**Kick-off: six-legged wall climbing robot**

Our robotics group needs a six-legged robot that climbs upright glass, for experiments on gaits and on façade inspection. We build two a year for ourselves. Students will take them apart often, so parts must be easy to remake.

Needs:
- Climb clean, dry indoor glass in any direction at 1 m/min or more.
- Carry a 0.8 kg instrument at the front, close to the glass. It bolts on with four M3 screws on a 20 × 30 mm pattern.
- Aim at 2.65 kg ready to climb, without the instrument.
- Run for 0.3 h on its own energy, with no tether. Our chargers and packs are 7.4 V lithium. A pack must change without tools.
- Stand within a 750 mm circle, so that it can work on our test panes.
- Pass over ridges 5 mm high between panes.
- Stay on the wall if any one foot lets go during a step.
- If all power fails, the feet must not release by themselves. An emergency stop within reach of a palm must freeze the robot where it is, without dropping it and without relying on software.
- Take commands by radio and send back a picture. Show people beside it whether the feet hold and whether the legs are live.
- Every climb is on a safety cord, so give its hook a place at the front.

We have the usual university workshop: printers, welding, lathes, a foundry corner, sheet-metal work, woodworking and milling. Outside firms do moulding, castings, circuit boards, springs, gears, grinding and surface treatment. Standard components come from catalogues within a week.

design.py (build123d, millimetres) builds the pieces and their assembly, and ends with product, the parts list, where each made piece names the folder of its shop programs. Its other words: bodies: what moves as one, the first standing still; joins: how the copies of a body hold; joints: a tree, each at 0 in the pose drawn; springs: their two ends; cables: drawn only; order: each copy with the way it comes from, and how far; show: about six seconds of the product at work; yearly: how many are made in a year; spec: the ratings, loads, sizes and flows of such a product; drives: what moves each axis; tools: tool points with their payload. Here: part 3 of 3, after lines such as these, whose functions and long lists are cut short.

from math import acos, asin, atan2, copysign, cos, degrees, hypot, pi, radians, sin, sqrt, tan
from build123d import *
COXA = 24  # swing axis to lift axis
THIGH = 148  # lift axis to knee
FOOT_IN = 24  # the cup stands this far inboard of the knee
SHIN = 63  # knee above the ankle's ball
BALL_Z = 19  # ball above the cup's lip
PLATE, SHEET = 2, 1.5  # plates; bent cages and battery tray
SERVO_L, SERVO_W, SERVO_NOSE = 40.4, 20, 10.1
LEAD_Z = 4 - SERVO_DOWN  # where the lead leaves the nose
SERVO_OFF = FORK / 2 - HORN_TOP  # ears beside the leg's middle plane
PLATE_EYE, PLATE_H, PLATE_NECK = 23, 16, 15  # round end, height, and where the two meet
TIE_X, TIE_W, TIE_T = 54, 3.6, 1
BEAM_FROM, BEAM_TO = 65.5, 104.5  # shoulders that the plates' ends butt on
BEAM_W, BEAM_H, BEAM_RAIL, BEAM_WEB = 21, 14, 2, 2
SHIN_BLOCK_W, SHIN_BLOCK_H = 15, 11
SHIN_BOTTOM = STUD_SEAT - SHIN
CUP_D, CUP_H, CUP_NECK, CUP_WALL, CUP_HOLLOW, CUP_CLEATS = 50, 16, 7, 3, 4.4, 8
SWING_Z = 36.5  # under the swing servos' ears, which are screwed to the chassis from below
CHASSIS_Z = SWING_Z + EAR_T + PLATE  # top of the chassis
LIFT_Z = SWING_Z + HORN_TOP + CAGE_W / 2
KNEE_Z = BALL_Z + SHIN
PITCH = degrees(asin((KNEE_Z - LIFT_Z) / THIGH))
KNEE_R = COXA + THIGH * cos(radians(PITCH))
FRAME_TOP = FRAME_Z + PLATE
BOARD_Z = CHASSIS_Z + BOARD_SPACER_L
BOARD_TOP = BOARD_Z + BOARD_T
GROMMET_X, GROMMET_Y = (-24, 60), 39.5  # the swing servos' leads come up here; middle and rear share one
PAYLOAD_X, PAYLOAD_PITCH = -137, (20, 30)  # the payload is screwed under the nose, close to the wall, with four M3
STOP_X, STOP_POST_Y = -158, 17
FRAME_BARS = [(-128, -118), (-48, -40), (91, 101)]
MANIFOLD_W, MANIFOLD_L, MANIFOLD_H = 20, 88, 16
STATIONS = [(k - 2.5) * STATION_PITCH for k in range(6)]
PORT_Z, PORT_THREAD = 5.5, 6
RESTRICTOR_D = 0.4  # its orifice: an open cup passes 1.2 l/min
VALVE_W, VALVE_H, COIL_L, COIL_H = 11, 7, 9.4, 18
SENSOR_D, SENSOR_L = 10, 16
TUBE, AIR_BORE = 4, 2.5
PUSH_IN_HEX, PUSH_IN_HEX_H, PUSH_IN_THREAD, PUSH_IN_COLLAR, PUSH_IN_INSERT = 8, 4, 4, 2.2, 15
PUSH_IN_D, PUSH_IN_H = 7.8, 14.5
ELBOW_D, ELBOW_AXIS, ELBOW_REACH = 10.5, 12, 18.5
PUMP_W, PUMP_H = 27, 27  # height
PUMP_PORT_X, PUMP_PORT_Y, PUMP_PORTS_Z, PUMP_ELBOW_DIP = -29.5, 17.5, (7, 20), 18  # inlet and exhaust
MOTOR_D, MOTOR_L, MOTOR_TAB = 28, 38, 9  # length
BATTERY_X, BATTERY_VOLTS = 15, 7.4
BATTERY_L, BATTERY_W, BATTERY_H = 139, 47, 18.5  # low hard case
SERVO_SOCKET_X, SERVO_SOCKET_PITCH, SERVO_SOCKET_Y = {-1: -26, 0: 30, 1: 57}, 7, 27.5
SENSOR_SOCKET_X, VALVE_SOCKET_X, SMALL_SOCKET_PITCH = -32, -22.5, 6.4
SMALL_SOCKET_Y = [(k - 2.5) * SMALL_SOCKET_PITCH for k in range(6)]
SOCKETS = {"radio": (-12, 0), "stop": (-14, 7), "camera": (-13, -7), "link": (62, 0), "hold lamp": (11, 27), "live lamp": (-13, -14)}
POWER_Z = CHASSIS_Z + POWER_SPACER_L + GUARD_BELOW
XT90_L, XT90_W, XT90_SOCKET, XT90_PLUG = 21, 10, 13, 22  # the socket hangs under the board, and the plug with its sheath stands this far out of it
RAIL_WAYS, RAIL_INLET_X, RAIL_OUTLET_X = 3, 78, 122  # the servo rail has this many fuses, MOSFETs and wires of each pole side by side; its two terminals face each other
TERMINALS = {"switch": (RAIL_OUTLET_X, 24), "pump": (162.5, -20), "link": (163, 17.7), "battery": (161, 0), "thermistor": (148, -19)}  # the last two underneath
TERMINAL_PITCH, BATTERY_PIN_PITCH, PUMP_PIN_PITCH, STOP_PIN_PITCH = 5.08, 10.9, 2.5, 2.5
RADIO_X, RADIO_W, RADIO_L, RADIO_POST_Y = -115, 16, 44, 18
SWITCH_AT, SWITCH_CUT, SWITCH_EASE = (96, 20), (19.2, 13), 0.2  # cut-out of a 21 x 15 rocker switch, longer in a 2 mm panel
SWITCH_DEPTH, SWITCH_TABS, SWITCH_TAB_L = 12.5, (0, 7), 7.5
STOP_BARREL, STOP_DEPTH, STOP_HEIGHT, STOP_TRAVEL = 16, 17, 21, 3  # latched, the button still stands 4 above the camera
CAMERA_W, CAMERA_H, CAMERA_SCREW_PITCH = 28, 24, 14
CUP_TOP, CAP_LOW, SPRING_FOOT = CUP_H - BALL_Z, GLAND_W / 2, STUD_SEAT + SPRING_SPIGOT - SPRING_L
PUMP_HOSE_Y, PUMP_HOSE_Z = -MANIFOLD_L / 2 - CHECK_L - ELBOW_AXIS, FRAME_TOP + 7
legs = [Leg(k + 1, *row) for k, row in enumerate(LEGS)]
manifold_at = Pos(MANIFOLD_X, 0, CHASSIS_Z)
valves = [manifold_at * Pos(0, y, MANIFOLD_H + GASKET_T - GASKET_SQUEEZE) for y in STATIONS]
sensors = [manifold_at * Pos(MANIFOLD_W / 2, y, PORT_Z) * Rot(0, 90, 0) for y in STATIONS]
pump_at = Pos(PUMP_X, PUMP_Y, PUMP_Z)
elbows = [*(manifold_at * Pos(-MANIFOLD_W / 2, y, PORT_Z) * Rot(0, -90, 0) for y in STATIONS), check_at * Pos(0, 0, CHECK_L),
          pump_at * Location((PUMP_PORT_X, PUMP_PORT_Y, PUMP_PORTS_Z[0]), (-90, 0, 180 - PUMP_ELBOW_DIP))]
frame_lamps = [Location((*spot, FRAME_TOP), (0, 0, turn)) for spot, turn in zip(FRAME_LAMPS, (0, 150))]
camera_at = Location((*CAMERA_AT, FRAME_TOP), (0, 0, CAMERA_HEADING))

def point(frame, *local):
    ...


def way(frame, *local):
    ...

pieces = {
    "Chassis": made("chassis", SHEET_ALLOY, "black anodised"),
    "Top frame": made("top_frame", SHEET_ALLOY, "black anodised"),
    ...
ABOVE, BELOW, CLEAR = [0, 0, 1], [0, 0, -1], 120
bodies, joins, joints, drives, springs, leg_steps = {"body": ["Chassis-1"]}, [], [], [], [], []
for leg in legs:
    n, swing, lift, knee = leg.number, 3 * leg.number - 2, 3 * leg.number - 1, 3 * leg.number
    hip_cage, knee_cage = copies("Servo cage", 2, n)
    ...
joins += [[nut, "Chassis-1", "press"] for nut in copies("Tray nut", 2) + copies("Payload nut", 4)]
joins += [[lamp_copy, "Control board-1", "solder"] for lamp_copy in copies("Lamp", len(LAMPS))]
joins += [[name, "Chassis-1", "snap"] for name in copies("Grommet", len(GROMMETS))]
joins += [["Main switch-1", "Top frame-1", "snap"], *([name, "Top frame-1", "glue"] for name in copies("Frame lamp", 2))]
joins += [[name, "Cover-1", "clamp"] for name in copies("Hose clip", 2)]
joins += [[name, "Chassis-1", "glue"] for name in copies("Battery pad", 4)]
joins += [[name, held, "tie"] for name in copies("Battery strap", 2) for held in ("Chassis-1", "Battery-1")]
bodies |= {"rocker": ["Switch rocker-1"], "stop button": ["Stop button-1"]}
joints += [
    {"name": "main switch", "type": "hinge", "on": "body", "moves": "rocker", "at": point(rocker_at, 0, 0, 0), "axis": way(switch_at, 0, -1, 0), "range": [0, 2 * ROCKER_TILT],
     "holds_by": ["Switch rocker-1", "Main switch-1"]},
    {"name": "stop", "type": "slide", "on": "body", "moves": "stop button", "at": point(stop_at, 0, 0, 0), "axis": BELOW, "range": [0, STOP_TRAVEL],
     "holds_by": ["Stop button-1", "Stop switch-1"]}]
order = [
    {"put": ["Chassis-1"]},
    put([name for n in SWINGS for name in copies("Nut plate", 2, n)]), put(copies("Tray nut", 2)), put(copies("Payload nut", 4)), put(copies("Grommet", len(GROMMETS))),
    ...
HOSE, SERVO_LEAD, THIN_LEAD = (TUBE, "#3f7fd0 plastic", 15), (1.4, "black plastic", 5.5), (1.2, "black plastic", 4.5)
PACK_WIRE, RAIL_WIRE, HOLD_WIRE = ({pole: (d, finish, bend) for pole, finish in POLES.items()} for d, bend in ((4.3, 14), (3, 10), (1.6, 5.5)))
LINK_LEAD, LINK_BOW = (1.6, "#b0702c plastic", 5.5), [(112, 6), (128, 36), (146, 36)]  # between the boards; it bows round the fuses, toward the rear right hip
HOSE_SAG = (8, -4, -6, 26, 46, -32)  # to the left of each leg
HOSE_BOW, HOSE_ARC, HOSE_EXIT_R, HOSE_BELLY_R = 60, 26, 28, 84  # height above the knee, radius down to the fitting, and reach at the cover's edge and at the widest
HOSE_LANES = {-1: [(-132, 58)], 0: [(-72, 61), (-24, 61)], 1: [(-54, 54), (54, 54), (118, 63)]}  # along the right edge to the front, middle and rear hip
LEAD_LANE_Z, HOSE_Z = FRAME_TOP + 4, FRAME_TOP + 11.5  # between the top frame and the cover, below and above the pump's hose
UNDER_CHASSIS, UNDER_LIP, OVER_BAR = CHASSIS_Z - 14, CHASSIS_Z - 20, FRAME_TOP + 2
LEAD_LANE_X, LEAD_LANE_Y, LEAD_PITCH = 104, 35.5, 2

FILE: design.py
LEAD_HIP_R, LEAD_ASIDE, LEAD_BOW = 16, 14, (27, 28, 26)  # over the hip's cage; beside a swing servo's case; top of the knee lead's bow over the lift axis
KNEE_BOW = (-14, 28)  # top of its bow over the knee
FRONT_LANE_X, FRONT_LANE_Y = -104, 13  # between the hoses that rise from the manifold
PLUG_Z, SMALL_PLUG_Z, CLAMP_Z = BOARD_TOP + 9, BOARD_TOP + 6, BOARD_TOP + 4
POWER_PLUG_Z, POWER_CLAMP_Z = (z + POWER_Z - BOARD_Z for z in (SMALL_PLUG_Z, CLAMP_Z))
BATTERY_PLUG_Z = POWER_Z - XT90_SOCKET + 1
UNDER_PLUG = POWER_Z - XT90_SOCKET - XT90_PLUG - PACK_WIRE[1][2]  # the pack's leads run straight through the plug, and only then bend
WIRE_STRAIGHT = 11  # from a terminal or the pack to a wire's first corner
PACK_END = BATTERY_X + BATTERY_L / 2 - 1


def station(body, frame, at, heading):
    return [body, point(frame, *at), way(frame, *Vector(heading).normalized())]


def run(kind, *corners, body="body"):
    """A way on one body: straight from corner to corner, with each corner rounded."""
    radius, points = kind[2], [Vector(corner) for corner in corners]
    ways = [(b - a).normalized() for a, b in zip(points, points[1:])]
    stations = [(points[0], ways[0])]
    for corner, before, after in zip(points[1:], ways, ways[1:]):
        back = radius * tan(radians(before.get_angle(after)) / 2)
        middle = (corner + (after - before).normalized() * (hypot(radius, back) - radius), before + after)
        stations += [middle] if back < 1 else [(corner - before * back, before), middle, (corner + after * back, after)]
    stations.append((points[-1], ways[-1]))
    return [station(body, Location(), p, w) for k, (p, w) in enumerate(stations) if k == 0 or (p - stations[k - 1][0]).length > 0.3]


def cable(kind, through):
    return {"d": kind[0], "finish": kind[1], "through": through}


def fixed(kind, *corners):
    return cable(kind, run(kind, *corners))


def drop(height, spot, end):
    """The last two corners of a lead: level at that height, then down into its socket."""
    return (*spot, height), (*spot, end)


def hose(leg):
    """Up from its elbow, along the body's edge and over the hip; then in a free bow to the fitting on the shin."""
    elbow_mouth = point(manifold_at, -MANIFOLD_W / 2 - ELBOW_AXIS, leg.side * STATIONS[-2 - leg.end], PORT_Z + ELBOW_REACH - PUSH_IN_INSERT / 2)
    mouth, sag = SHIN_BOTTOM + SHIN_BLOCK_H + PUSH_IN_H + PUSH_IN_COLLAR, HOSE_SAG[leg.number - 1]
    slant = sag / 50
    inward = Vector(cos(slant), -sin(slant))
    return cable(HOSE, [
        *run(HOSE, elbow_mouth, (*elbow_mouth[:2], HOSE_Z), *[(x, leg.side * y, HOSE_Z) for x, y in HOSE_LANES[leg.end]]),
        station(leg.hip_body, leg.hip, (HOSE_EXIT_R, 0.8 * sag * abs(slant), HOSE_Z), (1, slant, 0)),
        station(leg.thigh_body, leg.hip, (HOSE_BELLY_R, sag, KNEE_Z + 0.8 * HOSE_BOW), (1, 0, 0.5)),
        station(leg.thigh_body, leg.shin, (-FOOT_IN - HOSE_ARC * inward.X, -HOSE_ARC * inward.Y, HOSE_BOW), inward),
        *(station(leg.shin_body, leg.shin, (-FOOT_IN, 0, z), BELOW) for z in (mouth + TUBE, mouth - PUSH_IN_INSERT / 2))])


def servo_socket(leg, axis):
    return SERVO_SOCKET_X[leg.end] + axis * SERVO_SOCKET_PITCH, leg.side * SERVO_SOCKET_Y


def swing_lead(leg):
    """Round the servo's case, under the chassis and up through a grommet."""
    aside, low, high = LEAD_ASIDE * leg.side * (leg.end or -1), SWING_Z + LEAD_Z, PLUG_Z + 12
    riser = GROMMET_X[leg.end >= 0] + LEAD_PITCH * leg.end, leg.side * GROMMET_Y
    corners = [(SERVO_NOSE - 1, 0, low), (SERVO_NOSE + 8, 0, low), (SERVO_NOSE + 8, aside, low)] + [(-SERVO_L, aside, UNDER_CHASSIS)] * abs(leg.end)
    return fixed(SERVO_LEAD, *(point(leg.seat, *p) for p in corners), (*riser, UNDER_CHASSIS), (*riser, high), *drop(high, servo_socket(leg, 0), PLUG_Z))


def hip_to_socket(leg, axis):
    """Past the swing axis, where the length hardly changes, and inside the frame's rail to that servo's socket."""
    socket, lane = servo_socket(leg, axis), leg.side * (LEAD_LANE_Y + LEAD_PITCH * axis)
    start = [point(leg.seat, -r, LEAD_PITCH * (axis - 1.5) * leg.hand, LEAD_LANE_Z) for r in (10, 30 - 5 * axis)]
    lanes = [(leg.end * LEAD_LANE_X, lane, LEAD_LANE_Z), (socket[0] + leg.end * LEAD_ASIDE, lane, LEAD_LANE_Z)] if leg.end else []
    return run(SERVO_LEAD, *start, *lanes, *drop(LEAD_LANE_Z, socket, PLUG_Z))


def lift_lead(leg):
    """Up between the thigh's plates and back over the cage."""
    aside, nose = leg.hand * (SERVO_OFF + LEAD_Z), COXA + SERVO_NOSE
    corners = [(nose - 1, aside, LIFT_Z), (nose + 7, aside, LIFT_Z), (nose + 7, aside, LEAD_LANE_Z), (LEAD_HIP_R, aside / 3, LEAD_LANE_Z)]
    return cable(SERVO_LEAD, run(SERVO_LEAD, *(point(leg.hip, *p) for p in corners), body=leg.hip_body) + hip_to_socket(leg, 1))


def knee_lead(leg):
    """A slack bow over the knee, along the beam and under the tie, and a second bow over the lift axis."""
    aside = leg.hand * (SERVO_OFF + LEAD_Z)
    on_thigh = [((BEAM_TO - 8, aside / 4, BEAM_H / 2 + 3), -0.4), ((BEAM_FROM + BEAM_WEB, aside / 4, BEAM_H / 2 + 1), 0), ((TIE_X, aside / 4, PLATE_H / 2 - 1), 0),
                ((TIE_X - 9, aside / 4, PLATE_H / 2 + 2.5), 1), ((LEAD_BOW[0], LEAD_BOW[1] * leg.hand, LEAD_BOW[2]), 0.1)]
    return cable(SERVO_LEAD, [
        *(station(leg.shin_body, leg.shin, (0, aside, SERVO_NOSE + z), ABOVE) for z in (-1, 3)),
        station(leg.shin_body, leg.shin, (KNEE_BOW[0], aside, KNEE_BOW[1]), (-1, 0, 0)),
        *(station(leg.thigh_body, leg.thigh, at, (-1, 0, rise)) for at, rise in on_thigh),
        station(leg.hip_body, leg.hip, (LEAD_HIP_R, LEAD_PITCH * leg.hand, LEAD_LANE_Z), (-1, -0.5 * leg.hand, 0)), *hip_to_socket(leg, 2)])


def valve_lead(k):
    end, clear = (point(valves[k], COIL_L / 2 + out, 0, VALVE_H + COIL_H - 5) for out in (-1, 5))
    return fixed(THIN_LEAD, end, clear, *drop(end[2], (VALVE_SOCKET_X, SMALL_SOCKET_Y[k]), SMALL_PLUG_Z))


def sensor_lead(k):
    end, riser, high = point(sensors[k], 0, 0, SENSOR_L - 1), point(sensors[k], 0, 0, SENSOR_L + 6), SMALL_PLUG_Z + 9
    return fixed(THIN_LEAD, end, riser, (*riser[:2], high), *drop(high, (SENSOR_SOCKET_X, SMALL_SOCKET_Y[k]), SMALL_PLUG_Z))


def pump_hose():
    """Along the left edge under the cover, then across and up to the pump's inlet."""
    start, end = (point(place, ELBOW_REACH - PUSH_IN_INSERT / 2, 0, ELBOW_AXIS) for place in elbows[-2:])
    turn = end[0] - (end[2] - PUMP_HOSE_Z) / tan(radians(PUMP_ELBOW_DIP))
    return fixed(HOSE, start, (*start[:2], PUMP_HOSE_Z), (turn, start[1], PUMP_HOSE_Z), (turn, end[1], PUMP_HOSE_Z), end)


def signal_leads():
    """Radio, camera, the two frame lamps, the link between the two boards, and the pack's thermistor."""
    radio, link_z, heat = (RADIO_X + RADIO_W / 3, 0), FRAME_TOP + 8, TERMINALS["thermistor"]
    camera_back = [point(camera_at, -CAMERA_W / 2 + depth, CAMERA_W / 3, 4) for depth in (1, -5)]
    hold_lamp, live_lamp = (point(place, 0, -2.5, OVER_BAR - FRAME_TOP) for place in frame_lamps)
    return [fixed(THIN_LEAD, (*radio, BOARD_TOP + 2), (*radio, LEAD_LANE_Z), *drop(LEAD_LANE_Z, SOCKETS["radio"], SMALL_PLUG_Z)),
            fixed(THIN_LEAD, *camera_back, (STOP_X + STOP_BARREL, -STOP_POST_Y, LEAD_LANE_Z), (FRONT_LANE_X, -FRONT_LANE_Y, LEAD_LANE_Z), *drop(LEAD_LANE_Z, SOCKETS["camera"], SMALL_PLUG_Z)),
            fixed(THIN_LEAD, hold_lamp, *drop(OVER_BAR, SOCKETS["hold lamp"], SMALL_PLUG_Z)),
            fixed(THIN_LEAD, live_lamp, (FRONT_LANE_X, -2 * FRONT_LANE_Y, OVER_BAR), *drop(OVER_BAR, SOCKETS["live lamp"], SMALL_PLUG_Z)),
            fixed(LINK_LEAD, (*SOCKETS["link"], SMALL_PLUG_Z), *[(*spot, link_z) for spot in (SOCKETS["link"], *LINK_BOW)], *drop(link_z, TERMINALS["link"], POWER_PLUG_Z)),
            fixed(THIN_LEAD, (PACK_END, heat[1], UNDER_CHASSIS), *drop(UNDER_CHASSIS, heat, POWER_Z - 6))]

def wires(pole):
    """One pole's wires of the stop button, the battery, the main switch, the servo rail and the pump."""
    stop_tab, stop_z, stop_pin = (STOP_X, 3 * pole), FRAME_TOP - STOP_DEPTH - 4, (SOCKETS["stop"][0] + pole * STOP_PIN_PITCH / 2, SOCKETS["stop"][1])
    plug = (TERMINALS["battery"][0], TERMINALS["battery"][1] + pole * BATTERY_PIN_PITCH / 2)
    tab, clamp = (SWITCH_AT[0], SWITCH_AT[1] + SWITCH_TABS[pole > 0]), pole * TERMINAL_PITCH / 2
    outlet, inlet = RAIL_OUTLET_X - 3, RAIL_INLET_X + 3
    riser = (outlet - WIRE_STRAIGHT, TERMINALS["switch"][1] + clamp)
    rail = [(outlet, POWER_CLAMP_Z), (outlet - WIRE_STRAIGHT, POWER_CLAMP_Z), (inlet + WIRE_STRAIGHT, CLAMP_Z), (inlet, CLAMP_Z)]
    brush, brush_bow = (point(pump_at, pole * (MOTOR_TAB + 1), 0, PUMP_H + MOTOR_L + z) for z in (3, 10))
    return [fixed(THIN_LEAD, (*stop_tab, stop_z), (*stop_tab, stop_z - 6), (FRAME_BARS[0][0], FRONT_LANE_Y + pole, stop_z), (FRONT_LANE_X, FRONT_LANE_Y + pole, LEAD_LANE_Z),
                  *drop(LEAD_LANE_Z, stop_pin, SMALL_PLUG_Z)),
            fixed(PACK_WIRE[pole], (PACK_END, plug[1], UNDER_LIP), (PACK_END + WIRE_STRAIGHT, plug[1], UNDER_LIP), (outlet, plug[1], UNDER_PLUG), *drop(UNDER_PLUG, plug, BATTERY_PLUG_Z)),
            fixed(HOLD_WIRE[1], (*tab, FRAME_TOP - SWITCH_DEPTH - SWITCH_TAB_L + 1.5), (*tab, CLAMP_Z), (*riser, CLAMP_Z), (*riser, POWER_CLAMP_Z), (outlet, riser[1], POWER_CLAMP_Z)),
            *(fixed(RAIL_WIRE[pole], *((x, (2 * k + 1) * clamp, z) for x, z in rail)) for k in range(RAIL_WAYS)),
            fixed(HOLD_WIRE[pole], brush, brush_bow, *drop(brush_bow[2], (TERMINALS["pump"][0], TERMINALS["pump"][1] + pole * PUMP_PIN_PITCH / 2), POWER_PLUG_Z))]


cables = [*(lead(leg) for lead in (hose, swing_lead, lift_lead, knee_lead) for leg in legs), pump_hose(),
          *(lead(k) for lead in (valve_lead, sensor_lead) for k in range(len(STATIONS))), *signal_leads(), *wires(1), *wires(-1)]

# The climb, seen from the body. Four cups always hold: pair by pair the others vent, rise, reach forward and set down with the shin square to the wall;
# the next pair waits until their sensors read a vacuum. Then all six pull the body up, 80 mm in 3.9 s. An ankle tilts only while its cup grips, 25 degrees at most.
# With the payload, on four cups, a servo holds up to 0.95 N m in a straight climb and 1.08 N m in a diagonal one.
STRIDE, STEP_HEIGHT, FRAMES, CYCLES = 80, 45, 6, 2
PAIRS, MOVE_SECONDS, GRIP_SECONDS = [(2, 5), (1, 6), (3, 4)], 0.6, 0.5
REACH = KNEE_R - FOOT_IN  # hip to cup, with the shin square


def foothold(leg, stroke):
    """Heading and reach of a cup that has done this share of its straight stroke. It lands at REACH: a front cup a stride ahead of its hip, a rear cup abreast of it."""
    landing = (leg.end - 1) * STRIDE / 2
    x, y = landing + stroke * STRIDE, leg.side * sqrt(REACH ** 2 - landing ** 2)
    return degrees(atan2(y, x)), hypot(x, y)


def leg_angles(leg, heading, reach, height):
    """The joint angles that put the cup there: flat on the wall, or lifted and squared to the shin by its spring."""
    out, up, shank = reach - COXA, BALL_Z + height - LIFT_Z, hypot(FOOT_IN, SHIN)
    pitch = atan2(up, out) + acos((THIGH ** 2 + out ** 2 + up ** 2 - shank ** 2) / (2 * THIGH * hypot(out, up)))
    slant = atan2(up - THIGH * sin(pitch), out - THIGH * cos(pitch)) - atan2(-SHIN, -FOOT_IN)
    drawn, ankle = radians(leg.heading), 0 if height else slant
    angles = {"swing": heading - leg.heading, "lift": degrees(pitch) - PITCH, "knee": degrees(slant - pitch) + PITCH,
              "ankle.tilt": degrees(atan2(sin(ankle) * cos(drawn), cos(ankle))), "ankle.lean": degrees(asin(sin(ankle) * sin(drawn)))}
    return {f"{leg.name} {axis}": round(angle, 1) for axis, angle in angles.items()}


show, standing = [{"light": True, "seconds": 0.3}], {leg.name: (leg.heading, REACH) for leg in legs}
for _ in range(CYCLES):
    for pair in PAIRS:
        for frame in range(1, FRAMES + 1):
            share, move = frame / FRAMES, {}
            ahead = share - sin(2 * pi * share) / (2 * pi)  # a cycloid
            for leg in (legs[number - 1] for number in pair):
                spot = [a + (b - a) * ahead for a, b in zip(standing[leg.name], foothold(leg, 0))]
                move |= leg_angles(leg, *spot, STEP_HEIGHT * sin(pi * share) ** 2)
            show.append({"move": move, "seconds": MOVE_SECONDS / FRAMES, "steady": True})
        show.append({"move": move, "seconds": GRIP_SECONDS})
    for frame in range(1, FRAMES + 1):
        move = {joint: angle for leg in legs for joint, angle in leg_angles(leg, *foothold(leg, frame / FRAMES), 0).items()}
        show.append({"move": move, "seconds": MOVE_SECONDS / FRAMES, "steady": True})
    standing = {leg.name: foothold(leg, 1) for leg in legs}

product = {
    "name": "Six-legged wall climbing robot",
    "yearly": 2,
    "pieces": pieces,
    "bodies": bodies,
    "joins": joins,
    "joints": joints,
    "drives": drives,
    "springs": springs,
    "tools": [{"on": "Chassis-1", "at": [PAYLOAD_X, 0, CHASSIS_Z - PLATE], "payload_kg": 0.8}],
    "cables": cables,
    "order": order,
    "show": show,
    "spec": {
        "grams": 2650,
        "volts": BATTERY_VOLTS,
        "run_hours": 0.3,
        "loads": [{"joint": "middle right swing", "newton_metres": 2}],  # the only leg that holds on its side, once a cup has let go
        "flows": [  # from a cup to its hose, and from that hose through its valve to the pump's hose; the 0.7 bar is a vacuum
            {"of": "air", "bar": 0.7, "bore": 1, "in": point(legs[0].ball, 0, 0, CUP_TOP - CUP_NECK - 1), "out": point(legs[0].shin, -FOOT_IN, 0, SHIN_BOTTOM + SHIN_BLOCK_H + PUSH_IN_H)},
            {"of": "air", "bar": 0.7, "bore": RESTRICTOR_D, "in": point(elbows[5], ELBOW_REACH - 2, 0, ELBOW_AXIS), "out": point(elbows[6], ELBOW_REACH - 2, 0, ELBOW_AXIS)}]},
}
